**Kick-off: straight belt conveyor for light goods**

Packing and moulding shops ask us for a short conveyor that carries single items and small parts from a machine to a bench. We will build a straight belt conveyor with its own electric drive and no legs, 400 a year.

**Work**
- Goods up to 300 mm wide, 25 kg in total spread along the belt, carried at least 1.7 m at 10 to 14 m/min.
- The drive must be able to pull twice what the full load needs.
- Raised sides at least 70 mm above the belt. Along the carrying length, parts of 3 mm and up must not slip under them.

**Place**
- Indoors, dry, one shift a day.
- At most 2.3 m long and 620 mm wide, drive included. Two people lift it, so at most 50 kg.
- It stands on a bench or bolts down to customers' supports, which use M8 slot nuts for 8 mm T-slots.
- Supply: 400 V three-phase through a 16 A IEC 60309 plug. Motor and switchgear to IP54.

**Safety**
- At most 5 mm between the belt's edges and the fixed sides.
- One push stops it and stays latched (ISO 13850). Restarting takes two deliberate actions.

**Upkeep**
- Tension and tracking are set from outside with hand tools.
- The belt is changed without disturbing the drive. A failed motor is replaced by a standard type within half an hour, with the belt in place.

**Money and shop**
Works cost is to stay under €900, bought parts included. We are a sheet-metal and machining shop with two fitters on assembly and no welding bay. Any special tooling must pay for itself within two years.

## Design

## What the belt has to pull

25 kg weighs 245 N. With friction of 0.33 between belt fabric and steel, the full load needs 81 N, so the drive must offer 162 N.

Goods 300 mm wide need room beside them, and the belt must nearly fill the 360 mm between the sides, so it is 356 mm wide. On 80 mm pulleys with a 2 mm belt, 47 rpm gives 47 × π × 0.082 = 12.1 m/min. A stock 0.12 kW worm gearmotor gives 16 N·m at that speed: 16 / 0.04 = 400 N at the belt.

The belt is 4,080 mm long inside and its path is 2 × 1,920 + π × 80 = 4,091 mm, a stretch of 0.277%. At 8 N/mm per 1%, each pulley is pulled by 2 × 356 × 8 × 0.277 = 1,580 N. This governs the pulleys and holders, though at the near drive holder the chain can add as much as the belt's half; the goods hardly matter.

## Choosing the layout

| Question | Chosen | Alternative | Why it loses |
|---|---|---|---|
| Sides | One extrusion as rail, guide and T-slots | Stock rail with a bolted guide | Adds a guide and brackets on each side; 400 × 2 × 1.92 = 1,536 m a year can carry a die |
| Under the belt | Sheet-steel slider bed | Rollers | At 100 mm pitch, about 19 rollers with two bearings each, and small parts bounce; the bed's 81 N is affordable |
| Drive | Gearmotor beside the frame, with a chain | Motor inside the pulley | Lies inside the belt loop, so it can't be replaced with the belt in place |
| | | Gearbox on the pulley shaft | Saves the chain, but must float on a torque arm, because tracking tilts the shaft, and must be drawn off that shaft for a swap |
| Motor direction | Along the frame | Standing out sideways | 390 frame + 47 to the mounting face + 183 motor = 620 mm before any gears |

The shaft-mounted gearbox is the close call. I accept a chain that needs oil for a motor that leaves the frame with two nuts, once case, chain and cables are off.

## Frame and bed

The profiles are 187 mm high and 1,920 mm long. The belt surface is at 107 mm, which leaves 80 mm of guide. The slot in the foot takes the supports' nuts. An outer slot takes the drive and hides the frame screws.

Four cross members stand 570 mm apart. On them lie two pans of 1.5 mm steel, side by side, with 20 mm flanges. Each pan carries 0.068 N/mm, and with I = 7,700 mm⁴ the sag is 5wL⁴/384EI = 0.06 mm. Without flanges, I would be 50 mm⁴, and even a sheet running on over all four members would sag about 5 mm.

## Keeping the belt tight and central

Both pulleys have a 0.6 mm crown on the diameter, with a straight middle third. The idler's holders slide in channels in the profiles. An M8 rod and nut push each one out, 1.25 mm a turn. The idler goes 20 mm in to free the belt and 15 mm out, which takes up 30 / 4,080 = 0.7% of growth. Snap-on caps cover the nuts.

At the drive, the near holder is fixed, so that the sprocket stays in line. The far holder moves 3 mm each way. Over 332 mm between bearings that tilts the shaft 0.5°, so these bearings are self-aligning.

Gearmotor, chain and switch are on the near side. The far profile comes off with its holders, and an endless belt slides off that way.

## Chain and guard

Two 15-tooth sprockets and a 38-pitch 06B chain run 1:1. The chain pulls 16 / 0.0229 = 700 N, 46 mm outside the bearing's centre. That bends the 20 mm journal with 700 × 46 / 785 = 41 MPa, reversed at every turn. S355 bears about 210 MPa of that, and roughly half under a pressed-on ring, so the journal holds.

The motor bracket slides 6 mm along the T-slot, which takes up 12 / 362 = 3.3% of chain wear. Its arm carries the gearbox, so the chain case is only a guard. With two screws out, it draws off past the drive end and leaves the chain's setting alone.

## Closing the gaps

A soft lip overlaps the belt by 11 mm along each guide. At the ends, a cheek beside each pulley continues the profile's inner face, 2 mm from both belt and pulley.

## Materials and processes at 400 a year

| Pieces | Material | Process | What it asks of the shape |
|---|---|---|---|
| Profiles, cross members | Aluminium 6063-T6 | Extrude, saw, drill; rout the profiles' windows | Mostly even walls, screw ports at tapping size |
| Sealing strips; slot strips | TPU; TPE | Extrude, cut | One constant section |
| Bed pans | Galvanised DX51D | Laser, bend, press in studs | Flanges stop short of the cross members |
| Drive plate, motor bracket | Steel S235, 5 mm | Laser, bend, tap, paint | One sheet each, no welds |
| End pieces, chain case | PA6-GF30 | Injection mould | Draft, thin walls |
| Caps | PP | Injection mould | Hooks that can bend |
| Drive tube, discs; shaft | S235; S355 | Turn; mill the keyway and grind the shaft's seats | Shoulders and lead-ins for pressing |
| Idler tube, hubs; axle | Aluminium 6061-T6; steel C45 | Turn | The same |
| Holders, abutments | Aluminium 6061-T6 | Mill, or saw from flat bar and drill | Stock sections where possible |

Pressed joints, screws and bends replace welding throughout. One right-hand end moulding serves the far side at the idler and, drilled for the shaft, the near side at the drive.

**Bought:** gearmotor, motor protection switch with latching stop, belt, chain, sprockets, sealed bearings, plug, glands and fasteners.

## Building it from one side

1. Fit slot nuts, one tensioner and the holders to the near profile.
2. Bolt pans and cross members into a table and screw it on. Add the drive end piece and drive plate.
3. Press both pulleys together aside, push them into the near holders and slip on the belt.
4. Close the frame with the far profile, its holders already inside. Press in the sealing strips and fit the other end pieces.
5. Fit the pulley's sprocket. Hang on bracket and gearmotor, close and tension the chain in sight, then slide on the case.
6. Mount and wire the switch. Set tension and tracking, then snap in strips and caps.

## Check against the brief

| Target | Verdict |
|---|---|
| Goods 300 mm wide | Met: 334 mm between the lips |
| Carry 1.7 m | Met: 1.92 m between pulley axes |
| 10 to 14 m/min | Met: 12.1 |
| Twice the pull for 25 kg | To be tested: the motor gives 400 N, but at 0.2% stretch and friction 0.15 the belt slips at about 260 N, against 162 N plus twice the drag of the lips and the belt's own weight, still to be measured |
| Sides 70 mm high | Met: 80 mm |
| 3 mm parts kept in | To be tested: lips are drawn 0.7 mm into the belt |
| 2.3 m long, 620 mm wide | Met: 2,074 and 546 mm, over motor and caps |
| 50 kg | To be tested: estimate 44.7 kg |
| 8 mm slots for supports | Met; nuts that only slide in need an end piece taken off first |
| Stands on a bench | Met: on the profiles' feet, with the terminal box 9 mm clear |
| One shift a day | Not shown: the life of belt, lips and chain must be worked out |
| Supply, IP54 | Met: 400 V with 16 A plug; motor IP54, switch IP55 |
| 5 mm at the belt's edges | Met: 2 mm when centred, 4 mm on one side if the belt touches the other; that it runs clear of the sides is to be tested |
| Stop and restart | Met: one push latches; turn to free, then press start |
| Adjustment from outside | To be tested with a spanner in the windows |
| Belt change, drive untouched | To be tested: motor and chain stay, but the far profile must come off, and both pulleys, then held at one end only, need a prop |
| Motor swap in half an hour | To be tested |
| €900 | Not costed; bought parts, material and shop hours must be summed before release. Served by the one-piece sides, slider bed and stock gearmotor |
| Tooling paid back in two years | Not costed; dies and moulds must be priced against two years' savings. Served by the shared end moulding |

A narrower gap lets a wandering belt rub sooner, but the 5 mm limit holds wherever the belt runs. The gaps on both sides together may therefore be 5 mm at most. A 350 mm belt would leave 10 mm, and 6 mm on one side after wandering only 1 mm. At 356 mm they add up to 4 mm, which leaves 1 mm for a narrow belt and a wide frame together; their tolerances must be set to that. The sides can't move in that far instead, with the pulleys only 2 mm away. Before release, the belt must be shown to run clear of the sides. Along the profiles, the sealing lips cover the gap from above.

design.py (build123d, millimetres) builds the pieces and their assembly, and ends with product, the parts list, where each made piece names the folder of its shop programs. Its other words: bodies: what moves as one, the first standing still; joins: how the copies of a body hold; joints: a tree, each at 0 in the pose drawn; holds_by: the pair that keeps a setting, or hand, or load; stops: copies that meet at the end of a range; couples: gears, screws, belts and cables; cables: drawn only; order: each copy with the way it comes from, and how far; show: about six seconds of the product at work; bends: pressed aside as the other moves; in_place: wound, tied or threaded where it sits; carries: the load of its use; yearly: how many are made in a year; spec: the ratings, loads, sizes and flows of such a product. Part 1 of 2:

FILE: design.py
"""Straight belt conveyor, 356 belt, with a side-mounted worm gearmotor and chain drive."""
import math

from build123d import *


# Body. x runs from the drive pulley to the idler; "t" is the depth behind a profile's outer face.
LENGTH, WIDTH, HEIGHT = 1920, 390, 187
AXIS_Z = 65
PULLEY_D, PULLEY_W = 80, 356
CROWN = 0.6  # on the diameter
BELT_W, BELT_T = 356, 2  # the gaps to both sides add up to 4, so neither can pass 5
BED_Z = AXIS_Z + PULLEY_D / 2
BELT_Z = BED_Z + BELT_T
PLAY = 0.2
CLEAR = {3: 3.4, 4: 4.5, 5: 5.5, 6: 6.6, 8: 9}  # clearance holes
PITCH = {3: 0.5, 4: 0.7, 5: 0.8, 6: 1, 8: 1.25}  # coarse threads

# Side profile
WALL, BOX_T = 2.5, 15
FOOT_T, FOOT_H = 22, 15
KNEE_Z, KNEE_R, LEAN = 126, 50, 9  # the guide's outer face leans in above the knee
GUIDE_T, CREST_R = 19, 4
CREST_T = (HEIGHT - KNEE_Z) * math.tan(math.radians(LEAN))
SLOT_Z, SLOT_W, SLOT_ROOM = 93, 8, 16.5  # T-slot 8
SLOT_DEEP, FOOT_DEEP, FOOT_LIP, FOOT_FLOOR = 9, 12, 4.5, 5.5  # the slots of profile 30 and, in the foot, 40
CHANNEL_PLAY, CHANNEL_LIP, ACCESS_D = 0.6, 2, 10.5  # the channel's lips keep the holders in it
SEAL_Z, SEAL_T = 137, 2  # top edge and thickness of the sealing strip
BEAD_Z, BEAD_W, BEAD_L, BEAD_CATCH = 128, 3.4, 3, BOX_T - 1.5  # the strip's barbed foot
LIP_L, LIP_T, LIP_PRESS = 7, 0.8, 0.7  # the strip's lip, drawn into the belt that it presses on
STRIP_W, STRIP_T = 12, 1.2
STRIP_GAP = 1  # room for a slot strip to grow in the warmth

# Bed and cross members
CROSS_X = [LENGTH / 2 + k * 570 for k in (-1.5, -0.5, 0.5, 1.5)]
CROSS_W, CROSS_H, CROSS_L, CROSS_WALL = 50, 21, WIDTH - 2 * BOX_T, 2
PORT_X, PORT_DEEP = 17, 20
BED_W, BED_T, BED_R, BED_FLANGE = 177, 1.5, 2, 20  # two pans side by side
BED_EDGE, BED_Y = BED_W / 2 - 5, (PULLEY_W - BED_W) / 2
BED_FROM, BED_LIP, BED_LIP_ANGLE = 65, 15, 15
BED_BAYS = [(a + 30, b - 30) for a, b in zip(CROSS_X, CROSS_X[1:])]
BED_STUDS = [(x, y) for x in CROSS_X for y in (-BED_Y, BED_Y)]

# End pieces
END_L, END_FOOT = 77, 38
END_RIM, END_FOOT_H, END_GUIDE_Z = 5.5, 13, BELT_Z + 2
CHEEK_L, CHEEK_R, CHEEK_WALL = 64, 75, 2.1  # the hollow cheek that fills the gap beside the pulley
TONGUE_L, TONGUE_W, TONGUE_T, TONGUE_SCREW = 22, 15, 3, 14
SHAFT_HOLE = 24

# Tensioners, measured from the pulley's axis toward the middle
WINDOW_X = 212
WINDOW_W, WINDOW_R, BRIDGE = 46, 3.5, 14
CAP_W, CAP_H, CAP_T = 50, 42, 4.5
CAP_WALL, HOOK_Y, HOOK_W, HOOK_T, BARB = 1.5, 10.5, 5, 1, 0.7
HOOK_X, HOOK_CATCH = WINDOW_W / 2 - 0.1, WALL + 0.6
BAR_H, BAR_T, FLANGE_T = 32, 12, 10  # flat bar of the holders, and what is left of it behind the lips
RIB_H = BAR_H - 2 * CHANNEL_LIP
HOLDER_T = WALL + PLAY  # a sliding holder's back
ROD_T = HOLDER_T + BAR_T / 2
ABUTMENT_L, ABUTMENT_T, ABUTMENT_SCREW = 18, 14, 9.5
NUT_H, ROD_IN = 6.8, 20
TAKE_UP, STRETCH = 20, 15  # the idler goes in to change the belt, and out as the belt grows
IDLER_NOSE, IDLER_TAIL = 16, WINDOW_X - ABUTMENT_L / 2 - NUT_H - TAKE_UP
TIP_L, TIP_W, TIP_R = 12, 14, 4  # the holder's tip passes between the cap's hooks
IDLER_ROD, DRIVE_ROD = 90, 170
DRIVE_TAIL, FIX_X = 96, (38, 62)  # the rod's core hole ends short of the screws' threads
CUP_D, CUP_FROM, CUP_SEAT, RELIEF_D = 58, 13, 17, 41

# Pulleys
BEARING_BORE, BEARING_D, BEARING_W, DRIVE_BEARING_W = 20, 47, 14, 18  # 6204 in the idler, self-aligning 2204 at the drive
CUP_TO = CUP_SEAT + DRIVE_BEARING_W
JOURNAL_D, HUB_BORE = BEARING_BORE + 0.01, BEARING_D - 0.02  # k5 and N7 under the rings that turn
TUBE_BORE, SEAT_D, SHAFT_D = 72.5, 74, 25
DISC_SEAT, DISC_T, DISC_BORE, BOSS_D = 38, 14, 22, 28
DISC_D, DISC_FIT = SEAT_D + 0.06, 0.04  # s6 in H7 at the tube and on the shaft
HUB_L, HUB_SEAT, HUB_FIT, CENTRE_L = 25, 16.5, 0.1, 4.3
END_FLOAT = 0.3  # each way, of both pulleys
DRIVE_BEARING, DISC_AT = WIDTH / 2 - WALL - CUP_TO - END_FLOAT, PULLEY_W / 2 - DISC_SEAT
IDLER_BEARING = PULLEY_W / 2 - HUB_SEAT
AXLE_SHOULDER, AXLE_GROOVE = IDLER_BEARING - PLAY, IDLER_BEARING + BEARING_W + PLAY  # the inner rings float
AXLE_STOP, AXLE_END, AXLE_HOLE = WIDTH / 2 - HOLDER_T - BAR_T - END_FLOAT, 11, 16  # the shoulder at each holder, and the pin in it
AXLE_END_D, AXLE_SEAT_D = AXLE_HOLE - PLAY, BEARING_BORE - 0.02
CLIP_T, GROOVE_D, GROOVE_W = 1.2, 19, 1.3  # DIN 471 20 x 1.2

# Drive: x as above, y up from the pulley's axis, z outward from the near profile
PLATE_T, PLATE_BEND_R, PLATE_END = 5, 5, 147
CASE_R, CASE_END, CASE_LOW, CASE_STEP, CASE_FACE, CASE_PAD = 45, 155, 55, 30, 50, 52
CASE_WALL, CASE_DRAFT = 3, 1.5
CASE_RIM, GEAR_Z = PLATE_T + 0.5, CASE_FACE - CASE_WALL  # the case and the gearbox both sit on the bracket's arm
RING_D, PLUG_HOLE = 40, 25
CASE_SCREWS = [(52, -16), (52, 16)]
SLIDE = 6  # the bracket goes so far along the T-slot as the chain wears
CHAIN_PITCH, LINKS, TEETH, ROLLER = 9.525, 38, 15, 6.35  # ISO 606 06B-1
CHAIN_Z, TOOTH_W, SPROCKET_L, SPROCKET_BORE, SPROCKET_HUB, SET_SCREW_Z = 17, 5.3, 25, 15, 34, 15.15
SPROCKET_Z = CHAIN_Z - TOOTH_W / 2
PCD = CHAIN_PITCH / math.sin(math.pi / TEETH)
GEAR_X = (LINKS - TEETH) / 2 * CHAIN_PITCH
KEY_W, KEY_L, KEY_DEEP = 5, 18, 3  # DIN 6885
STUB_L = SPROCKET_L - 0.5
SPIGOT_D, FLANGE_D, FLANGE_PCD = 32, 62, 48  # the gearbox's output flange
MOTOR_Y, MOTOR_Z = 38, 90
BOX_X, BOX_L, BOX_W, BOX_LOW = 248, 56, 58, 56  # terminal box
FOOT_FROM, FOOT_TO = 29, 36  # the motor's foot
BRACKET_X, BRACKET_W, BRACKET_TOP = 247.5, 107, 172 - AXIS_Z
BRACKET_LOW, ARM_LOW, ARM_TOP, ARM_TIP, ARM_TIP_W = 8, -48, 38, 43, 50  # the arm that carries the gearbox
EARTH_STUD, EARTH_BOSS = (BRACKET_X + 22, -4), (BOX_X + BOX_L / 2 + 2, -26, 72)
CLIP_SCREW, CLIP_REACH = (208, -6), 12  # the supply cable's clip
STUDS = [(BRACKET_X + dx, 152 - AXIS_Z) for dx in (-37.5, 37.5)]
PLATE_BOLTS = [(x, SLOT_Z - AXIS_Z) for x in (40, 135)]
BRACKET_BOLTS = [(x, SLOT_Z - AXIS_Z) for x in (178, 285)]
NEAR_STRIP_FROM = BRACKET_X + BRACKET_W / 2 + SLIDE

# Switch
SWITCH_X, SWITCH_UP, SWITCH_L, SWITCH_W = 65, 32, 135, 90
SWITCH_BASE, SWITCH_COVER, SWITCH_FRONT, BUTTON_Y = 30, 76, 114, 18
TAB_Y, TAB_W, TAB_L = KNEE_Z + 10 - AXIS_Z, 120, 67
SWITCH_SCREWS = [(x, y) for x in (-50, 50) for y in (-22, 22)]
GLANDS = [(SWITCH_L / 2, y, 16) for y in (-28, 6)]

ON = (Align.CENTER, Align.CENTER, Align.MIN)
UNDER = (Align.CENTER, Align.CENTER, Align.MAX)
FLIP = Rot(180, 0, 0)
TO_X, FROM_X = Rot(0, 90, 0), Rot(0, -90, 0)  # z turned to +x, and to -x
TO_Y, FROM_Y = Rot(-90, 0, 0), Rot(90, 0, 0)
TAB = Pos(SWITCH_X, TAB_Y) * Rot(-LEAN, 0, 0)
FLANGE_SCREWS = [(GEAR_X + p.position.X, p.position.Y) for p in PolarLocations(FLANGE_PCD / 2, 4, 45)]


def bent(points, radius, thickness):
    """Section of a bent sheet: the points follow the inside, and the metal lies to their left."""
    with BuildSketch() as section:
        with BuildLine():
            FilletPolyline(*points, radius=radius)
            offset(amount=thickness, side=Side.LEFT)
        make_face()
    return section.sketch


def side_outline(inner):
    """Outer face and crest that profile and end pieces share, closed by the given inner side."""
    with BuildSketch() as side:
        Polygon(*inner, (GUIDE_T, SEAL_Z), (GUIDE_T, HEIGHT), (CREST_T, HEIGHT), (0, KNEE_Z), (0, 0), align=None)
        fillet(side.vertices().group_by(Axis.Y)[-1], CREST_R)
        fillet(side.vertices().sort_by_distance((0, KNEE_Z))[0], KNEE_R)
    return side.sketch


def profile_section():
    channel, floor = BAR_H + CHANNEL_PLAY, FOOT_DEEP + FOOT_FLOOR
    groove = BEAD_L + 2 * PLAY, BEAD_W + 4 * PLAY
    with BuildSketch() as section:
        add(side_outline([(FOOT_T, 0), (FOOT_T, FOOT_H), (BOX_T, FOOT_H), (BOX_T, SEAL_Z)]))
        with BuildSketch(mode=Mode.SUBTRACT):  # hollow of the guide
            low, inset = SLOT_Z + SLOT_ROOM / 2 + WALL, GUIDE_T - WALL
            Polygon((WALL, low), (BOX_T - WALL, low), (BOX_T - WALL, SEAL_Z + WALL), (inset, SEAL_Z + WALL), (inset, HEIGHT - 4), (CREST_T + 2, HEIGHT - 4), (WALL, KNEE_Z), align=None)
            with Locations((BEAD_CATCH, BEAD_Z)):
                Rectangle(groove[0] + WALL, groove[1] + 2 * WALL, align=(Align.MAX, Align.CENTER), mode=Mode.SUBTRACT)
        with Locations((WALL, floor)):  # lower hollow
            Rectangle(BOX_T - 2 * WALL, AXIS_Z - channel / 2 - WALL - floor, align=Align.MIN, mode=Mode.SUBTRACT)
        with Locations((WALL, AXIS_Z)):  # the holders' channel
            Rectangle(FLANGE_T + 2 * PLAY, channel, align=(Align.MIN, Align.CENTER), mode=Mode.SUBTRACT)
            Rectangle(BOX_T, RIB_H + CHANNEL_PLAY, align=(Align.MIN, Align.CENTER), mode=Mode.SUBTRACT)
        for mouth, lip, deep in ((Pos(0, SLOT_Z), WALL, SLOT_DEEP), (Pos(FOOT_T / 2, 0) * Rot(0, 0, 90), FOOT_LIP, FOOT_DEEP)):  # T-slots
            with Locations(mouth):
                Rectangle(2 * deep, SLOT_W, mode=Mode.SUBTRACT)
                with Locations(((lip + deep) / 2, 0)):
                    Rectangle(deep - lip, SLOT_ROOM, mode=Mode.SUBTRACT)
        with Locations((BEAD_CATCH, BEAD_Z)):  # groove of the sealing strip
            Rectangle(*groove, align=(Align.MAX, Align.CENTER), mode=Mode.SUBTRACT)
            Rectangle(BEAD_L, SEAL_T + PLAY, align=(Align.MIN, Align.CENTER), mode=Mode.SUBTRACT)
        fillet([v for v in section.vertices() if v.Y < KNEE_Z - 10 or v.X > 2 * WALL and v.Y < HEIGHT - 3.9 and v.X < GUIDE_T - 1], 0.4)
    return section.sketch


def make_profile(windows):
    """Along x from 0, outer face on y = 0."""
    with BuildPart() as profile:
        with BuildSketch(Plane.YZ):
            add(profile_section())
        extrude(amount=LENGTH)
        with BuildSketch(Plane.XZ):  # a window for each nut, and between them the abutment's screws
            with Locations([(x, AXIS_Z) for x in windows]):
                with GridLocations((WINDOW_W + BRIDGE) / 2, 0, 2, 1):
                    RectangleRounded((WINDOW_W - BRIDGE) / 2, BAR_H, WINDOW_R)
                with GridLocations(0, 2 * ABUTMENT_SCREW, 1, 2):
                    Circle(CLEAR[5] / 2)
        extrude(amount=-BOX_T, mode=Mode.SUBTRACT)
        with Locations(Plane.XZ):
            with Locations([(x + dx, SLOT_Z) for x in CROSS_X for dx in (-PORT_X, PORT_X)]):
                CounterBoreHole(CLEAR[5] / 2, ACCESS_D / 2, SLOT_DEEP - 2, BOX_T)
            with Locations((TONGUE_SCREW, SLOT_Z), (LENGTH - TONGUE_SCREW, SLOT_Z)):
                Hole(1.5, BOX_T)  # M3
        with Locations((TONGUE_SCREW, FOOT_T / 2), (LENGTH - TONGUE_SCREW, FOOT_T / 2)):
            Cylinder(1.5, FOOT_DEEP + FOOT_FLOOR, align=ON, mode=Mode.SUBTRACT)  # M3
    return profile.part


def make_near_profile():
    with BuildPart() as profile:
        add(make_profile([LENGTH - WINDOW_X]))
        with BuildSketch(Plane.XZ):  # drive shaft, screws of the fixed holder, earth stud
            with Locations((0, AXIS_Z)):
                Circle(SHAFT_HOLE / 2)
            with Locations([(x, AXIS_Z) for x in FIX_X]):
                Circle(CLEAR[6] / 2)
            with Locations((EARTH_STUD[0], AXIS_Z + EARTH_STUD[1])):
                Circle(2.5)
        extrude(amount=-WALL, mode=Mode.SUBTRACT)
    return profile.part


def make_far_profile():
    return make_profile([WINDOW_X, LENGTH - WINDOW_X])


def seal_section():
    """The foot is pressed in from the side; the top flange bears on the wall, and keeps the lip down."""
    heel, root, tip, lip = GUIDE_T + SEAL_T, BELT_Z + LIP_L - 1, BELT_Z - LIP_PRESS, 1.4 * LIP_T
    with BuildSketch() as section:
        Polygon((GUIDE_T, SEAL_Z), (BOX_T + 0.5, SEAL_Z), (BOX_T, SEAL_Z - 0.5), (BOX_T, SEAL_Z - SEAL_T), (GUIDE_T - SEAL_T, SEAL_Z - SEAL_T), (heel - SEAL_T, root), (heel - lip, root),
                (heel + LIP_L - lip, tip), (heel + LIP_L, tip), (heel, root), align=None)
        with Locations((BEAD_CATCH, BEAD_Z)):
            Rectangle(GUIDE_T - BEAD_CATCH, SEAL_T, align=(Align.MIN, Align.CENTER))
            Trapezoid(BEAD_W, BEAD_L, 70, rotation=90, align=(Align.CENTER, Align.MIN))
    return section.sketch


def make_sealing_strip():
    with BuildPart() as strip:
        with BuildSketch(Plane.YZ):
            add(seal_section())
        extrude(amount=LENGTH)
    return strip.part


def strip_section():
    leg, tip = SLOT_W / 2 - 0.05, WALL + 1.7
    with BuildSketch() as section:
        Polygon((-STRIP_T, 0), (0, 0), (0, leg - 1), (tip, leg - 1), (tip, leg - 0.3), (WALL + 0.5, leg + 0.5), (WALL, leg),
                (0, leg), (0, STRIP_W / 2), (-STRIP_T / 2, STRIP_W / 2), (-STRIP_T, STRIP_W / 2 - 1.5), align=None)
        mirror(about=Plane.XZ)
    return section.sketch


def make_slot_strip(room):
    with BuildPart() as strip:
        with BuildSketch(Plane.YZ.offset(STRIP_GAP)):
            add(strip_section())
        extrude(amount=room - 2 * STRIP_GAP)
    return strip.part


def make_near_slot_strip():
    return make_slot_strip(LENGTH - NEAR_STRIP_FROM)


def make_far_slot_strip():
    return make_slot_strip(LENGTH)


def cross_section():
    port = 5 - PITCH[5]
    with BuildSketch() as section:
        RectangleRounded(CROSS_W, CROSS_H, 1.5)
        RectangleRounded(CROSS_W - 2 * CROSS_WALL, CROSS_H - 2 * CROSS_WALL, 1, mode=Mode.SUBTRACT)
        with GridLocations(2 * PORT_X, 0, 2, 1):  # webs with screw ports
            Rectangle(CROSS_WALL, CROSS_H)
            Circle(port / 2 + WALL)
            Circle(port / 2, mode=Mode.SUBTRACT)
        with GridLocations(CLEAR[5] + CROSS_WALL + PLAY, 0, 2, 1):  # webs under the bed's nuts
            Rectangle(CROSS_WALL, CROSS_H)
    return section.sketch


def make_cross_member():
    """Along z, about its middle; y is up."""
    with BuildPart() as member:
        with BuildSketch():
            add(cross_section())
        extrude(amount=CROSS_L / 2, both=True)
        with Locations(Pos(0, 0, CROSS_L / 2), FLIP * Pos(0, 0, CROSS_L / 2)):
            with GridLocations(2 * PORT_X, 0, 2, 1):
                Cylinder(2.5, PORT_DEEP, align=UNDER, mode=Mode.SUBTRACT)  # M5
        with Locations([Pos(0, 0, y) * TO_Y for y in (-BED_Y, BED_Y)]):
            Hole(CLEAR[5] / 2)
    return member.part


def make_bed():
    """One pan; its underside lies on z = 0."""
    reach, drop, _ = Vector(BED_LIP, 0).rotate(Axis.Z, BED_LIP_ANGLE)
    inside = BED_W / 2 - BED_T
    with BuildPart() as bed:
        with BuildSketch(Plane.XZ):  # a lead-in lip at each end
            add(bent([(BED_FROM - reach, -drop), (BED_FROM, 0), (LENGTH - BED_FROM, 0), (LENGTH - BED_FROM + reach, -drop)], BED_R, BED_T))
        extrude(amount=BED_EDGE, both=True)
        for start, end in BED_BAYS:  # flanges between the cross members
            with BuildSketch(Plane.YZ.offset(start)):
                add(bent([(-inside, -BED_FLANGE), (-inside, 0), (inside, 0), (inside, -BED_FLANGE)], BED_R, BED_T))
            extrude(amount=end - start)
        with Locations([(x, 0) for x in CROSS_X]):
            Hole(2.5)  # clinch studs
    return bed.part


def end_outline(inset=0):
    with BuildSketch() as outline:
        with BuildLine():
            TangentArc((END_L, AXIS_Z), (0, HEIGHT), tangent=(0, 1))
            TangentArc((END_L, AXIS_Z), (END_FOOT, 0), tangent=(0, -1))
            Polyline((END_FOOT, 0), (-10, 0), (-10, HEIGHT), (0, HEIGHT))
        make_face()
        if inset:
            offset(amount=-inset)
    return outline.sketch


def end_hollows():
    """The rooms in guide, foot and cheek, open toward the profile."""
    low, inner, slot = END_GUIDE_Z + WALL, GUIDE_T - WALL, BAR_H + 2
    with BuildPart() as rooms:
        with BuildSketch(Plane.YZ):
            Polygon((WALL, low), (FOOT_T - WALL, low), (inner, SEAL_Z), (inner, HEIGHT - 6), (CREST_T + 1.5, HEIGHT - 6), (WALL, KNEE_Z), align=None)
            with Locations((WALL, WALL + 0.5)):
                Rectangle(FOOT_T - 2 * WALL, FOOT_DEEP - TONGUE_T - WALL - 0.5, align=Align.MIN)
        extrude(amount=END_L, taper=0.6)
        with BuildSketch(Plane.XZ):
            add(end_outline(WALL))
        extrude(amount=-FOOT_T, mode=Mode.INTERSECT)
        with BuildPart():
            with BuildSketch(Plane.YZ):
                with Locations((CHEEK_WALL, FOOT_DEEP)):
                    Rectangle(BOX_T - 2 * CHEEK_WALL, END_GUIDE_Z - FOOT_DEEP, align=Align.MIN)
                with Locations((0, AXIS_Z + slot / 2)):  # a rib and a web carry the upper tongue
                    Rectangle(BOX_T, CHEEK_WALL, align=Align.MIN, mode=Mode.SUBTRACT)
                with Locations((SLOT_DEEP, SLOT_Z + TONGUE_W / 2)):
                    Rectangle(TONGUE_T, SLOT_Z + TONGUE_W / 2 - AXIS_Z - slot / 2, align=Align.MAX, mode=Mode.SUBTRACT)
            extrude(amount=END_L, taper=0.6)
            with BuildSketch(Plane.XZ):
                with Locations((CHEEK_L - CHEEK_R, AXIS_Z)):
                    Circle(CHEEK_R - WALL)
            extrude(amount=-BOX_T, taper=2, mode=Mode.INTERSECT)
        with BuildSketch(Plane.YZ):  # recess for the holder's nose
            with Locations((BOX_T, AXIS_Z)):
                Rectangle(BOX_T / 2, slot)
        extrude(amount=IDLER_NOSE + STRETCH + 2, taper=0.6)
    return rooms.part


def end_moulding():
    """Left hand: x runs out from the profile's end, y in from the outer face."""
    with BuildPart() as end:
        with BuildSketch(Plane.YZ):
            add(side_outline([(FOOT_T, 0), (FOOT_T, END_FOOT_H - 0.3), (END_RIM, END_FOOT_H), (END_RIM, END_GUIDE_Z - 0.3), (FOOT_T, END_GUIDE_Z)]))
        extrude(amount=END_L)
        with BuildSketch(Plane.XZ):
            add(end_outline())
        extrude(amount=-FOOT_T - 1, taper=1, mode=Mode.INTERSECT)
        with BuildSketch(Plane.XZ.offset(-WALL)):  # even wall inside the rim
            add(end_outline(WALL))
            with Locations((0, END_FOOT_H)):
                Rectangle(2 * END_L, END_GUIDE_Z - 0.3 - END_FOOT_H, align=(Align.CENTER, Align.MIN), mode=Mode.INTERSECT)
        extrude(amount=WALL - END_RIM, mode=Mode.SUBTRACT)
        with BuildPart():  # the cheek lies flush with the profile, 2 from the belt's edge
            with BuildSketch(Plane.XZ):
                with Locations((CHEEK_L - CHEEK_R, AXIS_Z)):
                    Circle(CHEEK_R)
            extrude(amount=-BOX_T, taper=2)
            with Locations((0, 1, FOOT_DEEP)):
                Box(END_L, BOX_T, END_GUIDE_Z - FOOT_DEEP, align=Align.MIN, mode=Mode.INTERSECT)
        add(end_hollows(), mode=Mode.SUBTRACT)
        with BuildSketch(Plane.YZ):  # tongues, which lie on the floors of the T-slots
            with Locations((SLOT_DEEP - TONGUE_T / 2, SLOT_Z), Pos(FOOT_T / 2, FOOT_DEEP - TONGUE_T / 2) * Rot(0, 0, 90)):
                Rectangle(TONGUE_T, TONGUE_W)
        extrude(amount=-TONGUE_L, taper=0.5)
    return end.part


def make_left_end_piece():
    with BuildPart() as end:
        add(end_moulding())
        with Locations((-TONGUE_SCREW, FOOT_T / 2, FOOT_DEEP), Pos(-TONGUE_SCREW, SLOT_DEEP, SLOT_Z) * TO_Y):
            Hole(CLEAR[3] / 2, 2 * TONGUE_T)
    return end.part


def make_right_end_piece():
    return mirror(make_left_end_piece(), Plane.YZ)

def make_drive_end_piece():
    with BuildPart() as end:
        add(make_right_end_piece())
        with Locations(Pos(0, 0, AXIS_Z) * TO_Y):
            Hole(SHAFT_HOLE / 2, 2 * WALL)
    return end.part

def make_cover_cap():
    """Its rim lies on z = 0; the hooks reach through the window to +z. Their barbs slope both ways, so that it prises out."""
    roof, arm, catch = CAP_WALL - CAP_T, HOOK_X, HOOK_CATCH
    with BuildPart() as cap:
        with BuildSketch():
            RectangleRounded(CAP_W, CAP_H, 2)
        extrude(amount=-CAP_T, taper=2)
        with BuildSketch():
            RectangleRounded(CAP_W - 2 * CAP_WALL, CAP_H - 2 * CAP_WALL, 0.5)
            with GridLocations(0, 2 * HOOK_Y, 1, 2):  # gaps in the rim beside the hooks, which also take a blade
                Rectangle(CAP_W, HOOK_W + 3)
        extrude(amount=roof, mode=Mode.SUBTRACT)
        with BuildPart():
            with BuildSketch(Plane.XZ):
                Polygon((arm - HOOK_T, roof), (arm, roof), (arm, WALL), (arm + BARB, catch), (arm + BARB, catch + 0.3), (arm - 0.1, catch + 2.3), (arm - HOOK_T + 0.2, catch + 2.3), align=None)
                mirror(about=Plane.YZ)
            extrude(amount=CAP_H / 2, both=True)
            with BuildSketch(Plane.XY.offset(roof)):
                with GridLocations(0, 2 * HOOK_Y, 1, 2):
                    Rectangle(CAP_W, HOOK_W)
            extrude(amount=2 * CAP_T, taper=1, mode=Mode.INTERSECT)
    return cap.part


def make_abutment():
    with BuildPart() as abutment:
        Box(ABUTMENT_L, RIB_H, ABUTMENT_T, align=ON)
        with GridLocations(0, 2 * ABUTMENT_SCREW, 1, 2):
            Hole(2.5)  # M5
        with Locations(Pos(0, 0, ROD_T - WALL) * TO_X):
            Hole(CLEAR[8] / 2)
    return abutment.part


def rebates():
    """Along both edges of a holder, for the channel's lips."""
    with BuildPart() as cuts:
        with Locations((0, -BAR_H / 2, FLANGE_T), (0, BAR_H / 2, FLANGE_T)):
            Box(2 * WINDOW_X, 2 * CHANNEL_LIP, CUP_FROM - FLANGE_T, align=ON)
    return cuts.part


def make_idler_holder():
    with BuildPart() as holder:
        with Locations(((IDLER_TAIL - IDLER_NOSE) / 2, 0)):
            Box(IDLER_TAIL + IDLER_NOSE, BAR_H, BAR_T, align=ON)
        add(rebates(), mode=Mode.SUBTRACT)
        Hole(AXLE_HOLE / 2)
        with BuildSketch():
            with Locations((IDLER_TAIL, 0)):
                with GridLocations(0, BAR_H + TIP_W, 1, 2):
                    RectangleRounded(2 * TIP_L, BAR_H, TIP_R)
        extrude(amount=BAR_T, mode=Mode.SUBTRACT)
        with Locations(Pos(IDLER_TAIL, 0, BAR_T / 2) * TO_X):
            CounterBoreHole((8 - PITCH[8]) / 2, 4, ROD_IN + 2, ROD_IN + 6)  # M8
    return holder.part


def make_drive_holder():
    with BuildPart() as holder:
        with BuildSketch():
            Circle(BAR_H / 2)
            Rectangle(DRIVE_TAIL, BAR_H, align=(Align.MIN, Align.CENTER))
        extrude(amount=CUP_FROM)
        with BuildSketch(Plane.XY.offset(BAR_T)):  # the pulley's rim passes over the tail
            Rectangle(2 * DRIVE_TAIL, BAR_H)
            Circle(CUP_D / 2, mode=Mode.SUBTRACT)
        extrude(amount=CUP_FROM, mode=Mode.SUBTRACT)
        add(rebates(), mode=Mode.SUBTRACT)
        with Locations((0, 0, CUP_FROM)):
            Cylinder(CUP_D / 2, CUP_TO - CUP_FROM, align=ON)
        with Locations((0, 0, CUP_TO)):
            CounterBoreHole(SHAFT_HOLE / 2, RELIEF_D / 2, DRIVE_BEARING_W + 1)
            CounterSinkHole(BEARING_D / 2, BEARING_D / 2 + 1, DRIVE_BEARING_W, 90)  # H7
        with Locations([(x, 0) for x in FIX_X]):
            Hole(3)  # M6
        with Locations(Pos(DRIVE_TAIL, 0, BAR_T / 2) * TO_X):
            CounterBoreHole((8 - PITCH[8]) / 2, 4, ROD_IN + 2, ROD_IN + 5)  # M8
    return holder.part


def turned(points):
    """A round piece about z, from its half section (r, z)."""
    with BuildPart() as piece:
        with BuildSketch(Plane.XZ):
            Polygon(*points, align=None)
        revolve(axis=Axis.Z)
    return piece.part


def both_ends(half):
    return half + [(r, -z) for r, z in reversed(half)]


def make_tube(seat):
    """The middle third is straight; the ends taper by the crown."""
    end = PULLEY_W / 2
    return turned(both_ends([(PULLEY_D / 2, end / 3), ((PULLEY_D - CROWN) / 2, end - 0.5), ((PULLEY_D - CROWN) / 2 - 0.5, end),
                             (SEAT_D / 2 + 0.5, end), (SEAT_D / 2, end - 0.5), (SEAT_D / 2, end - seat), (TUBE_BORE / 2, end - seat)]))


def make_drive_tube():
    return make_tube(DISC_SEAT)


def make_idler_tube():
    return make_tube(HUB_L)


def make_drive_disc():
    """Pressed into the tube and onto the shaft; the bearing sits against its boss."""
    r, bore, top = DISC_D / 2, DISC_BORE / 2, DRIVE_BEARING - DISC_AT
    return turned([(bore, 0.5), (bore + 0.5, 0), (r - 0.5, 0), (r, 1.5), (r, DISC_T), (BOSS_D / 2, DISC_T), (BOSS_D / 2, top), (bore, top)])


def make_idler_hub():
    r, floor = (SEAT_D + HUB_FIT) / 2, HUB_L - HUB_SEAT
    return turned([(RELIEF_D / 2, 0), (r - 0.5, 0), (r, 1.5), (r, HUB_L), (HUB_BORE / 2 + 0.5, HUB_L), (HUB_BORE / 2, HUB_L - 0.5), (HUB_BORE / 2, floor), (RELIEF_D / 2, floor)])


def make_idler_axle():
    end, r, pin, groove = AXLE_STOP + AXLE_END, AXLE_SEAT_D / 2, AXLE_END_D / 2, AXLE_GROOVE
    return turned(both_ends([(SHAFT_D / 2, AXLE_SHOULDER), (r, AXLE_SHOULDER), (r, groove), (GROOVE_D / 2, groove), (GROOVE_D / 2, groove + GROOVE_W), (r, groove + GROOVE_W),
                             (r, AXLE_STOP - 0.5), (r - 0.5, AXLE_STOP), (pin, AXLE_STOP), (pin, end - 1.5), (pin - 1.5, end), (0, end)]))


def keyway(at):
    """The seat of a key in a sprocket's stub, on its +x side."""
    with BuildPart() as seat:
        with BuildSketch(Plane.YZ.offset(SPROCKET_BORE / 2 - KEY_DEEP)):
            with Locations((0, at)):
                SlotOverall(KEY_L, KEY_W, rotation=90)
        extrude(amount=KEY_W)
    return seat.part


def make_drive_shaft():
    """About the pulley's middle; the sprocket goes on at +z. It is turned and ground between its centre holes."""
    r, neck, stub, disc = JOURNAL_D / 2, (BEARING_BORE - PLAY) / 2, SPROCKET_BORE / 2, (DISC_BORE + DISC_FIT) / 2
    journal, seat = DRIVE_BEARING + DRIVE_BEARING_W, WIDTH / 2 + SPROCKET_Z
    seats = both_ends([(r, journal), (r, DRIVE_BEARING - 0.5), (disc - 0.5, DRIVE_BEARING - 0.5), (disc, DRIVE_BEARING - 2), (disc, DISC_AT), (SHAFT_D / 2, DISC_AT)])
    with BuildPart() as shaft:
        add(turned([(0, seat + STUB_L), (stub - 0.5, seat + STUB_L), (stub, seat + STUB_L - 0.5), (stub, seat), (neck, seat), (neck, journal + 0.5), *seats, (r - 1, -journal - 1), (0, -journal - 1)]))
        add(keyway(seat + STUB_L / 2), mode=Mode.SUBTRACT)
        with Locations(Pos(0, 0, seat + STUB_L), FLIP * Pos(0, 0, journal + 1)):
            Cone(0, CENTRE_L * math.tan(math.radians(30)), CENTRE_L, align=UNDER, mode=Mode.SUBTRACT)
    return shaft.part


def case_outline(end, inset=0):
    r, low, shift = CASE_R - inset, CASE_LOW - inset, inset / 4
    with BuildSketch() as outline:
        with BuildLine():
            CenterArc((0, 0), r, 90, 180)
            Polyline((0, -r), (CASE_STEP / 3 + shift, -r), (CASE_STEP + shift, -low), (end, -low), (end, r), (0, r))
        make_face()
        fillet(outline.vertices().filter_by_position(Axis.X, 1, 2 * CASE_STEP), 15)
    return outline.sketch


def plate_sketch():
    with BuildSketch() as plate:
        add(case_outline(PLATE_END))
        fillet(plate.vertices().group_by(Axis.X)[-1], 3)
        Circle(SHAFT_HOLE / 2, mode=Mode.SUBTRACT)
        with Locations(*PLATE_BOLTS, *[(x, 0) for x in FIX_X], (TONGUE_SCREW, SLOT_Z - AXIS_Z)):  # the last lets a key reach the end piece's screw
            Circle(CLEAR[6] / 2, mode=Mode.SUBTRACT)
    return plate.sketch


def make_drive_plate():
    with BuildPart() as plate:
        with BuildSketch():
            add(plate_sketch())
        extrude(amount=PLATE_T)
        with BuildSketch(Plane.YZ.offset(SWITCH_X)):  # the switch's tab leans with the guide
            add(bent([(CASE_R, 0), (TAB_Y, 0), Vector(TAB_Y, 0) + Vector(TAB_L, 0).rotate(Axis.Z, -LEAN)], PLATE_BEND_R, PLATE_T))
        extrude(amount=TAB_W / 2, both=True)
        with Locations([TAB * Pos(x, SWITCH_UP + y) for x, y in SWITCH_SCREWS]):
            Hole(2, 2 * PLATE_T)  # M4
    return plate.part


def case_room():
    """It runs out through the open end."""
    with BuildPart() as room:
        with BuildSketch(Plane.XY.offset(CASE_RIM)):
            add(case_outline(CASE_END + 20, CASE_WALL))
        extrude(amount=GEAR_Z - CASE_RIM, taper=CASE_DRAFT)
        fillet(room.edges().group_by(Axis.Z)[-1].sort_by(Axis.X)[:-1], 1.5)
        with Locations((0, 0, GEAR_Z)):  # leaves the plug a 3 mm panel
            Cone(RING_D / 2 - CASE_WALL, RING_D / 2 - CASE_WALL - 0.5, CASE_PAD - CASE_FACE, align=ON)
    return room.part


def case_body():
    with BuildPart() as case:
        with BuildSketch(Plane.XY.offset(CASE_RIM)):
            add(case_outline(CASE_END))
        extrude(amount=CASE_FACE - CASE_RIM, taper=CASE_DRAFT)
        fillet(case.edges().group_by(Axis.Z)[-1].sort_by(Axis.X)[:-1], 1.5 + CASE_WALL)
        with BuildSketch(Plane.XY.offset(CASE_FACE)):
            Circle(RING_D / 2)
        extrude(amount=CASE_PAD - CASE_FACE, taper=10)
    return case.part


def make_chain_case():
    """Only a guard: its end is open, so that it draws off past the gearbox's neck."""
    with BuildPart() as case:
        add(case_body())
        add(case_room(), mode=Mode.SUBTRACT)
        with BuildSketch():
            Circle(PLUG_HOLE / 2)
            with Locations(CASE_SCREWS):
                Circle(CLEAR[5] / 2)
            SlotCenterPoint((CASE_END, 0), (GEAR_X, 0), FLANGE_D + 2)
        extrude(amount=CASE_PAD, mode=Mode.SUBTRACT)
    return case.part


def bracket_sketch():
    """What lies on the profile."""
    left, right, root = BRACKET_X - BRACKET_W / 2, BRACKET_X + BRACKET_W / 2, CASE_END + PLATE_BEND_R
    with BuildSketch() as bracket:
        Polygon((root, ARM_LOW), (left, ARM_LOW), (BRACKET_X, BRACKET_LOW), (right, BRACKET_LOW), (right, BRACKET_TOP), (left, BRACKET_TOP), (left, ARM_TOP), (root, ARM_TOP), align=None)
        fillet(bracket.vertices().filter_by_position(Axis.X, left, right), 5)
        with Locations(BRACKET_BOLTS):
            Circle(CLEAR[6] / 2, mode=Mode.SUBTRACT)
    return bracket.sketch


def arm_sketch():
    """What carries the gearbox and the case. It narrows, to leave the chain in sight."""
    wide, root = GEAR_X - FLANGE_D / 2, CASE_END - PLATE_T - PLATE_BEND_R
    with BuildSketch() as arm:
        Polygon((root, ARM_LOW), (root, ARM_TOP), (GEAR_X, ARM_TOP), (wide, ARM_TIP_W / 2), (ARM_TIP, ARM_TIP_W / 2), (ARM_TIP, -ARM_TIP_W / 2), (wide, -ARM_TIP_W / 2), (GEAR_X, ARM_LOW), align=None)
        fillet(arm.vertices().filter_by_position(Axis.X, ARM_TIP, GEAR_X), 5)
        with Locations((GEAR_X, 0)):
            Circle(SPIGOT_D / 2 + PLAY, mode=Mode.SUBTRACT)
        with Locations(FLANGE_SCREWS):
            Circle(CLEAR[6] / 2, mode=Mode.SUBTRACT)
    return arm.sketch


def make_motor_bracket():
    with BuildPart() as bracket:
        with BuildSketch():
            add(bracket_sketch())
        extrude(amount=PLATE_T)
        with BuildSketch(Plane.XY.offset(GEAR_Z)):
            add(arm_sketch())
        extrude(amount=-PLATE_T)
        with BuildSketch(Plane.XZ.offset(-ARM_TOP)):  # the leg, which shuts the case's end
            leg = CASE_END - PLATE_T
            Polygon((leg, 0), (CASE_END + 10, 0), (CASE_END + 10, PLATE_T), (CASE_END, PLATE_T), (CASE_END, GEAR_Z), (leg - 10, GEAR_Z), (leg - 10, GEAR_Z - PLATE_T), (leg, GEAR_Z - PLATE_T), align=None)
            for corner, radius in (((CASE_END, PLATE_T), 0), ((leg, GEAR_Z - PLATE_T), 0), ((leg, 0), PLATE_T), ((CASE_END, GEAR_Z), PLATE_T)):
                fillet(vertices().sort_by_distance(corner)[0], PLATE_BEND_R + radius)
        extrude(amount=ARM_TOP - ARM_LOW)
        with Locations(STUDS):
            Hole(3)  # M6
        with Locations(CASE_SCREWS):
            Hole(2.5)  # M5
        with Locations(CLIP_SCREW):
            Hole(2)  # M4
    return bracket.part


# Bought parts


def make_belt():  # as stretched; it also follows the pulleys' crown
    with BuildPart() as belt:
        with BuildSketch(Plane.XZ):
            SlotCenterToCenter(LENGTH, PULLEY_D + 2 * BELT_T)
            SlotCenterToCenter(LENGTH, PULLEY_D, mode=Mode.SUBTRACT)
        extrude(amount=BELT_W / 2, both=True)
    return belt.part


def make_gearmotor():
    """In the drive's coordinates. Its flange face is bare metal."""
    axis = Plane((0, MOTOR_Y, MOTOR_Z), z_dir=(1, 0, 0))
    with BuildPart() as motor:
        with Locations((GEAR_X, 0, GEAR_Z)):  # gearbox
            Cylinder(FLANGE_D / 2, 61 - GEAR_Z, align=ON)
            Cylinder(SPIGOT_D / 2 - 0.02, 3, align=UNDER)
        for d, start, end in ((96, 61, 118), (64, 118, 128)):
            with Locations((GEAR_X, 0, start)):
                Cylinder(d / 2, end - start, align=ON)
            fillet(motor.edges().group_by(Axis.Z)[-1], 3)
        for d, start, end, edge in ((40, 71, 159, 2), (104, 159, 170, 1), (98, 170, 174, 0), (104, 174, 193, 1), (112, 193, 200, 1), (118, 200, 297, 2), (122, 297, 342, 1)):
            with BuildPart() as step:  # worm housing, flanges, shield, stator, fan cowl
                with Locations(axis.offset(start)):
                    Cylinder(d / 2, end - start, align=ON)
                if edge:
                    fillet(step.edges().group_by(Axis.X)[0], edge)
        fillet(motor.edges().group_by(Axis.X)[-1], 10)
        with BuildSketch(axis.offset(342)):  # air grille
            for r in (44, 34, 24):
                Circle(r)
                Circle(r - 5, mode=Mode.SUBTRACT)
            with PolarLocations(0, 3):
                Rectangle(100, 5, mode=Mode.SUBTRACT)
        extrude(amount=-3, mode=Mode.SUBTRACT)
        with BuildSketch(Plane.XZ.offset(BOX_LOW)):  # terminal box
            with Locations((BOX_X, MOTOR_Z)):
                RectangleRounded(BOX_L, BOX_W, 3)
        extrude(amount=-BOX_LOW)
        with BuildSketch(Plane.XY.offset(FOOT_FROM)):  # foot
            with Locations((BRACKET_X, STUDS[0][1])):
                RectangleRounded(96, 28, 4)
            with Locations(STUDS):
                Circle(CLEAR[8] / 2, mode=Mode.SUBTRACT)
        extrude(amount=FOOT_TO - FOOT_FROM)
        with BuildSketch(Plane.YZ.offset(BRACKET_X)):
            Polygon((STUDS[0][1] + 14, FOOT_TO), (STUDS[0][1] - 14, FOOT_TO), (MOTOR_Y, MOTOR_Z), (MOTOR_Y + 53, MOTOR_Z - 26), align=None)
        extrude(amount=24, both=True)
        with Locations((GEAR_X, 0, GEAR_Z)):
            Hole(BEARING_BORE / 2 + 0.05, 40)
            with PolarLocations(FLANGE_PCD / 2, 4, 45):
                Hole(3, 12)  # M6
        with Locations((BOX_X, 16 - BOX_LOW, MOTOR_Z - BOX_W / 2)):
            Hole(8, 10)  # M16 gland
        with Locations(Pos(EARTH_BOSS) * TO_X):  # outer earth terminal
            Cylinder(6, 3, align=UNDER)
            Hole(2.5, 13)  # M5
    return motor.part


def make_gearmotor_shaft():
    end, seat = SPROCKET_Z + SPROCKET_L - STUB_L, SPROCKET_Z + SPROCKET_L
    with BuildPart() as shaft:
        add(turned([(0, end), (SPROCKET_BORE / 2, end), (SPROCKET_BORE / 2, seat), (BEARING_BORE / 2, seat), (BEARING_BORE / 2, GEAR_Z + 39.9), (0, GEAR_Z + 39.9)]))
        add(keyway(end + STUB_L / 2), mode=Mode.SUBTRACT)
    return shaft.part


def make_sprocket():
    """Stands on z = 0, hub up; a tooth gap and the keyway point to +x."""
    tip = PCD / 2 + 1.95
    with BuildPart() as sprocket:
        add(turned([(SPROCKET_BORE / 2, 0), (tip - 4.5, 0), (tip, 1.2), (tip, TOOTH_W - 1.2), (tip - 4.5, TOOTH_W), (SPROCKET_HUB / 2, TOOTH_W), (SPROCKET_HUB / 2, SPROCKET_L), (SPROCKET_BORE / 2, SPROCKET_L)]))
        with BuildSketch(mode=Mode.PRIVATE) as gap:
            Circle(0.51 * ROLLER)
            Polygon((-1.3, -2.95), (2.5, -4.6), (2.5, 4.6), (-1.3, 2.95), align=None)
        with BuildSketch():
            with PolarLocations(PCD / 2, TEETH):
                add(gap.sketch)
            Rectangle(SPROCKET_BORE / 2 + 2.3, KEY_W, align=(Align.MIN, Align.CENTER))
        extrude(amount=SPROCKET_L, mode=Mode.SUBTRACT)
        with Locations([Pos(0, 0, SET_SCREW_Z) * side for side in (TO_X, TO_Y)]):
            Cylinder(2.5, SPROCKET_HUB, align=ON, mode=Mode.SUBTRACT)  # M5
    return sprocket.part


def make_chain():
    run = GEAR_X / CHAIN_PITCH
    half = [Vector(s * CHAIN_PITCH, PCD / 2) if s < run else Vector(GEAR_X, 0) + Vector(0, PCD / 2).rotate(Axis.Z, (run - s) * 360 / TEETH) for s in range(LINKS // 2)]
    pins = half + [Vector(GEAR_X, 0) - p for p in half]
    links = [Location((p + q) / 2, (0, 0, math.degrees(math.atan2(q.Y - p.Y, q.X - p.X)))) for p, q in zip(pins, pins[1:] + pins[:1])]
    with BuildPart() as chain:
        for places, start, end in ((links[::2], 2.86, 4.26), (links[1::2], 4.32, 5.37)):  # inner and outer plates
            with BuildSketch(Plane.XY.offset(start), Plane.XY.offset(-end)):
                with Locations(places):
                    SlotCenterToCenter(CHAIN_PITCH, 8.26)
            extrude(amount=end - start)
        with Locations(pins):
            Cylinder(ROLLER / 2, 5.72)
            Cylinder(1.64, 13.5)
    return chain.part


def make_switch_base():
    with BuildPart() as base:
        with BuildSketch():
            RectangleRounded(SWITCH_L, SWITCH_W, 3)
        extrude(amount=SWITCH_BASE)
        with Locations((0, 0, 3)):
            Box(SWITCH_L - 6, SWITCH_W - 6, SWITCH_BASE, align=ON, mode=Mode.SUBTRACT)
            Box(76, 54, 58, align=ON)  # the breaker
        with Locations(SWITCH_SCREWS):
            Hole(CLEAR[4] / 2)
        with Locations([Pos(-SWITCH_L / 2, y, SWITCH_BASE / 2) * TO_X for y in (-24, 24)]):
            Hole(12.5, 1)  # knock-outs
        with Locations([Pos(p) * TO_X for p in GLANDS]):
            Hole(8.1, 4)  # M16 glands
    return base.part


def make_switch_cover():
    end = SWITCH_L / 2
    with BuildPart() as cover:
        for wall, mode in ((0, Mode.ADD), (3, Mode.SUBTRACT)):
            with BuildSketch(Plane.XZ):
                Polygon((wall - end, SWITCH_BASE), (end - wall, SWITCH_BASE), (end - wall, 50 - wall / 3), (end - 18 - wall / 2, SWITCH_COVER - wall), (18 - end + wall / 2, SWITCH_COVER - wall), (wall - end, 50 - wall / 3), align=None)
            extrude(amount=SWITCH_W / 2 - wall, both=True, mode=mode)
            if not wall:
                fillet([e for e in cover.edges() if e.center().Z > SWITCH_BASE + 1], 2.5)
        with Locations((9 - end, 0, 48), (end - 9, 0, 48)):  # the cover's screws, sunk in their wells
            Cylinder(6, 11, align=ON)
        with Locations((9 - end, 0, 54), (end - 9, 0, 54)):
            Cylinder(4.5, SWITCH_COVER, align=ON, mode=Mode.SUBTRACT)
            Cylinder(3.5, 2, align=ON)
    return cover.part


def make_switch_surround():
    with BuildPart() as surround:
        with Locations((0, 0, SWITCH_COVER)):
            Box(58, 80, 5, align=ON)
        with BuildSketch(Plane.XZ):
            Polygon((-24, SWITCH_COVER), (24, SWITCH_COVER), (24, 100), (15, SWITCH_FRONT), (-15, SWITCH_FRONT), (-24, 100), align=None)
        extrude(amount=36, both=True)
        with Locations((-19, -BUTTON_Y, 100), (19, -BUTTON_Y, 100)):  # guard lugs beside the mushroom's stem
            Box(9, 12, 24, align=ON)
        with Locations((0, -BUTTON_Y, SWITCH_FRONT)):
            Hole(9.1, 12)
        with Locations((0, BUTTON_Y, SWITCH_FRONT)):
            Box(26.2, 24.2, 24, mode=Mode.SUBTRACT)
    return surround.part


def make_stop_button():
    with BuildPart() as button:
        add(turned([(0, -6), (9, -6), (9, 14), (20, 18), (20, 26), (0, 26)]))
        fillet(button.edges().group_by(Axis.Z)[-1], 3)
        with Locations((0, 0, 26)):
            Hole(3, 0.5)
    return button.part


def make_start_button():
    with BuildPart() as button:
        Box(26, 24, 16)
        fillet(button.edges().group_by(Axis.Z)[-1], 1.5)
    return button.part

def make_gland():
    with BuildPart() as gland:
        add(turned([(4, -8), (8, -8), (8, 0), (7.6, 0), (7.6, 5.5), (10, 5.5), (10, 20), (7.6, 25), (4, 25)]))
        for start, high in ((0, 3.5), (7, 12)):
            with BuildSketch(Plane.XY.offset(start)):
                RegularPolygon(9.5, 6, major_radius=False)
                Circle(4, mode=Mode.SUBTRACT)
            extrude(amount=high)
    return gland.part

def make_mains_plug():
    with BuildPart() as plug:
        add(turned([(0, 0), (11, 0), (14, 18), (24, 40), (24, 74), (30, 74), (30, 82), (28, 82), (28, 118), (25, 118), (25, 84), (0, 84)]))
        with Locations((0, 0, 84)):
            with PolarLocations(13, 5):
                Cylinder(2.5, 32, align=ON)
    return plug.part


def make_hole_plug():
    r = PLUG_HOLE / 2
    with BuildPart() as plug:
        add(turned([(0, 0), (r - 1.3, 0), (r - 1.3, -9.5), (r - 0.55, -9.5), (r + 0.45, -3.8), (r - 0.05, -3), (r - 0.05, 0), (15, 0), (15, 1.2), (0, 1.5)]))
        with Locations((0, 0, -0.8)):
            with PolarLocations(r, 6):
                Box(r, 2.3, 10, align=UNDER, mode=Mode.SUBTRACT)
    return plug.part


def make_ring(bore, outside, high):
    return turned([(bore / 2, 0), (outside / 2, 0), (outside / 2, high), (bore / 2, high)])


def make_circlip():
    with BuildPart() as clip:
        with BuildSketch():
            with Locations((0, 0.5)):
                Circle(GROOVE_D / 2 + 2.1)
            with Locations((0, -11)):
                RectangleRounded(11.6, 5, 1)
            Circle(GROOVE_D / 2, mode=Mode.SUBTRACT)
            Rectangle(3.6, GROOVE_D, align=(Align.CENTER, Align.MAX), mode=Mode.SUBTRACT)
            with Locations((-3.8, -11.2), (3.8, -11.2)):
                Circle(1, mode=Mode.SUBTRACT)
        extrude(amount=CLIP_T)
    return clip.part


def make_key():
    with BuildPart() as key:
        add(keyway(0))
    return key.part


def make_screw(d, length, head=0, high=0, key=0, button=False):
    """The head stands on z = 0; without one it is a rod or set screw."""
    with BuildPart() as screw:
        Cylinder(d / 2, length, align=UNDER)
        chamfer(screw.edges().group_by(Axis.Z)[0], 0.5)
        if head:
            Cylinder(head / 2, high, align=ON)
            fillet(screw.edges().group_by(Axis.Z)[-1], 0.85 * high if button else 0.5)
        if key:
            with BuildSketch(Plane.XY.offset(high)):
                RegularPolygon(key / 2, 6, major_radius=False)
            extrude(amount=-0.6 * (high or d), mode=Mode.SUBTRACT)
    return screw.part


def make_stud(d, length):  # its flush head is left off
    return turned([(0, 0), (d / 2, 0), (d / 2, length - 0.6), (d / 2 - 0.6, length), (0, length)])


def make_nut(d, flats, high):
    with BuildPart() as nut:
        with BuildSketch():
            RegularPolygon(flats / 2, 6, major_radius=False)
        extrude(amount=high)
        add(turned([(d / 2, 0), (flats / 2, 0), (0.6 * flats, 0.1 * flats), (0.6 * flats, high - 0.1 * flats), (flats / 2, high), (d / 2, high)]), mode=Mode.INTERSECT)
    return nut.part


def make_lock_nut():
    with BuildPart() as nut:
        add(make_nut(5, 8, 4.7))
        add(turned([(2.5, 4.7), (3.75, 4.7), (3.2, 6.2), (2.5, 6.2)]))
    return nut.part


def make_flange_nut():
    with BuildPart() as nut:
        add(make_nut(6, 10, 6))
        add(turned([(3, 0), (7.1, 0), (7.1, 1.1), (3, 2.6)]))
    return nut.part


def make_ring_terminal():
    """The wire leaves along +x."""
    with BuildPart() as terminal:
        with BuildSketch():
            Circle(4.75)
            Rectangle(9, 4.8, align=(Align.MIN, Align.CENTER))
            Circle(2.65, mode=Mode.SUBTRACT)
        extrude(amount=1)
        with Locations(Pos(8.3, 0, 2.8) * TO_X):
            Cylinder(3.35, 13.5, align=ON)
        with Locations(Pos(21.8, 0, 2.8) * TO_X):
            Hole(2.8, 10)
    return terminal.part


def make_cable_clip():
    """The screw stands at the origin, and the cable runs along y."""
    with BuildPart() as clip:
        with BuildSketch(Plane.XZ):
            with Locations((-CLIP_REACH, 0)):
                Rectangle(CLIP_REACH + 5, 2.4, align=Align.MIN)
            with Locations((-CLIP_REACH, 5.2)):
                Circle(5.2)
                Circle(4, mode=Mode.SUBTRACT)
        extrude(amount=5, both=True)
        Hole(2.2)
    return clip.part


def hammer_head():
    with BuildPart() as head:
        Box(7.8, 16, 4.2, align=UNDER)
        chamfer(head.edges().group_by(Axis.Z)[0].filter_by(Axis.X), 1.8)
        Box(7.8, 7.8, 1.6, align=ON)
    return head.part


def make_hammer_nut():
    with BuildPart() as nut:
        add(hammer_head())
        Hole(3)
    return nut.part


def make_t_bolt():  # the ribs under its head are left off
    with BuildPart() as bolt:
        add(hammer_head())
        add(make_stud(6, 16))
    return bolt.part


# Places. At a corner, x runs from the pulley's axis toward the middle and z in from the profile's outer face.
NEAR, FAR = Pos(0, -WIDTH / 2), Pos(LENGTH, WIDTH / 2) * Rot(0, 0, 180)
NEAR_DRIVE, FAR_DRIVE, NEAR_IDLER, FAR_IDLER = [Plane((x, side * WIDTH / 2, AXIS_Z), (way, 0, 0), (0, -side, 0)).location for x, way in ((0, 1), (LENGTH, -1)) for side in (-1, 1)]
IDLERS = (NEAR_IDLER, FAR_IDLER)
WINDOWS = [corner * Pos(WINDOW_X, 0) for corner in (*IDLERS, FAR_DRIVE)]
DRIVE_ENDS, IDLER_ENDS = [[Pos(x, 0, AXIS_Z) * way for way in (FROM_Y, TO_Y)] for x in (0, LENGTH)]
DRIVE = Pos(0, -WIDTH / 2, AXIS_Z) * FROM_Y
PULLEY_SHAFT, GEAR_SHAFT = DRIVE * Rot(0, 0, 90), DRIVE * Pos(GEAR_X, 0) * Rot(0, 0, 90 - 180 / TEETH)
SWITCH = DRIVE * TAB * Pos(0, SWITCH_UP, PLATE_T)
GLAND_PLACES = [*[SWITCH * Pos(p) * TO_X for p in GLANDS], DRIVE * Pos(BOX_X, 16 - BOX_LOW, MOTOR_Z - BOX_W / 2) * FLIP]
EARTH_SEATS = [DRIVE * Pos(EARTH_STUD) * Rot(0, 0, -90), DRIVE * Pos(EARTH_BOSS) * TO_X]
EARTH_ENDS = [seat * Pos(0, 0, 0.6) for seat in EARTH_SEATS]
FRAME_SEATS = [side * Pos(x + dx, SLOT_DEEP, SLOT_Z) * FROM_Y for side in (NEAR, FAR) for x in CROSS_X for dx in (-PORT_X, PORT_X)]
SET_SCREWS = [shaft * Pos(0, 0, SPROCKET_Z + SET_SCREW_Z) * side * Pos(0, 0, SPROCKET_BORE / 2 + key + 8) for shaft in (PULLEY_SHAFT, GEAR_SHAFT) for side, key in ((TO_X, KEY_W - KEY_DEEP), (TO_Y, 0))]
CLIP = DRIVE * Pos(*CLIP_SCREW, PLATE_T)
PLUG = Pos(292, -WIDTH / 2 - 31, 30) * TO_X

if __name__ == "__main__":
    cross_member, sealing_strip, left_end_piece, cover_cap = make_cross_member(), make_sealing_strip(), make_left_end_piece(), make_cover_cap()
    bed, lock_washer, t_bolt = make_bed(), make_ring(5.3, 10, 0.6), make_t_bolt()
    abutment, idler_holder, drive_holder, disc, hub = make_abutment(), make_idler_holder(), make_drive_holder(), make_drive_disc(), make_idler_hub()
    inner_ring, outer_ring = make_ring(BEARING_BORE, 28.6, BEARING_W), make_ring(28.8, BEARING_D, BEARING_W)
    drive_inner, drive_outer = make_ring(BEARING_BORE, 28.6, DRIVE_BEARING_W), make_ring(28.8, BEARING_D, DRIVE_BEARING_W)
    sprocket, key, circlip, gland, hammer_nut = make_sprocket(), make_key(), make_circlip(), make_gland(), make_hammer_nut()
    nut5, nut6, nut8 = make_lock_nut(), make_flange_nut(), make_nut(8, 13, NUT_H)
    button3x8 = make_screw(3, 8, 5.7, 1.65, 2, True)
    button4x6, button4x8 = [make_screw(4, length, 7.6, 2.2, 2.5, True) for length in (6, 8)]
    button5x10, button5x12, button5x20 = [make_screw(5, length, 9.5, 2.75, 3, True) for length in (10, 12, 20)]
    button6x12, button6x16 = [make_screw(6, length, 10.5, 3.3, 4, True) for length in (12, 16)]
    set_screw, idler_rod, motor_rod = make_screw(5, 8, key=2.5), make_screw(8, IDLER_ROD), make_screw(6, 45)
    bed_stud, gland_nut, ring_terminal = make_stud(5, 30), make_nut(16, 22, 5), make_ring_terminal()
    assembly = Compound(children=[
        NEAR * make_near_profile(),  # Near profile-1
        FAR * make_far_profile(),  # Far profile-1
        *[side * sealing_strip for side in (NEAR, FAR)],  # Sealing strip
        NEAR * Pos(NEAR_STRIP_FROM, 0, SLOT_Z) * make_near_slot_strip(),  # Near slot strip-1
        FAR * Pos(0, 0, SLOT_Z) * make_far_slot_strip(),  # Far slot strip-1
        *[Pos(x, 0, SLOT_Z) * FROM_Y * cross_member for x in CROSS_X],  # Cross member
        *[seat * Pos(0, 0, 0.6) * button5x20 for seat in FRAME_SEATS],  # Frame screw
        *[Pos(0, y, BED_Z - BED_T) * bed for y in (-BED_Y, BED_Y)],  # Bed
        *[Pos(x, y, BED_Z) * FLIP * bed_stud for x, y in BED_STUDS],  # Bed stud
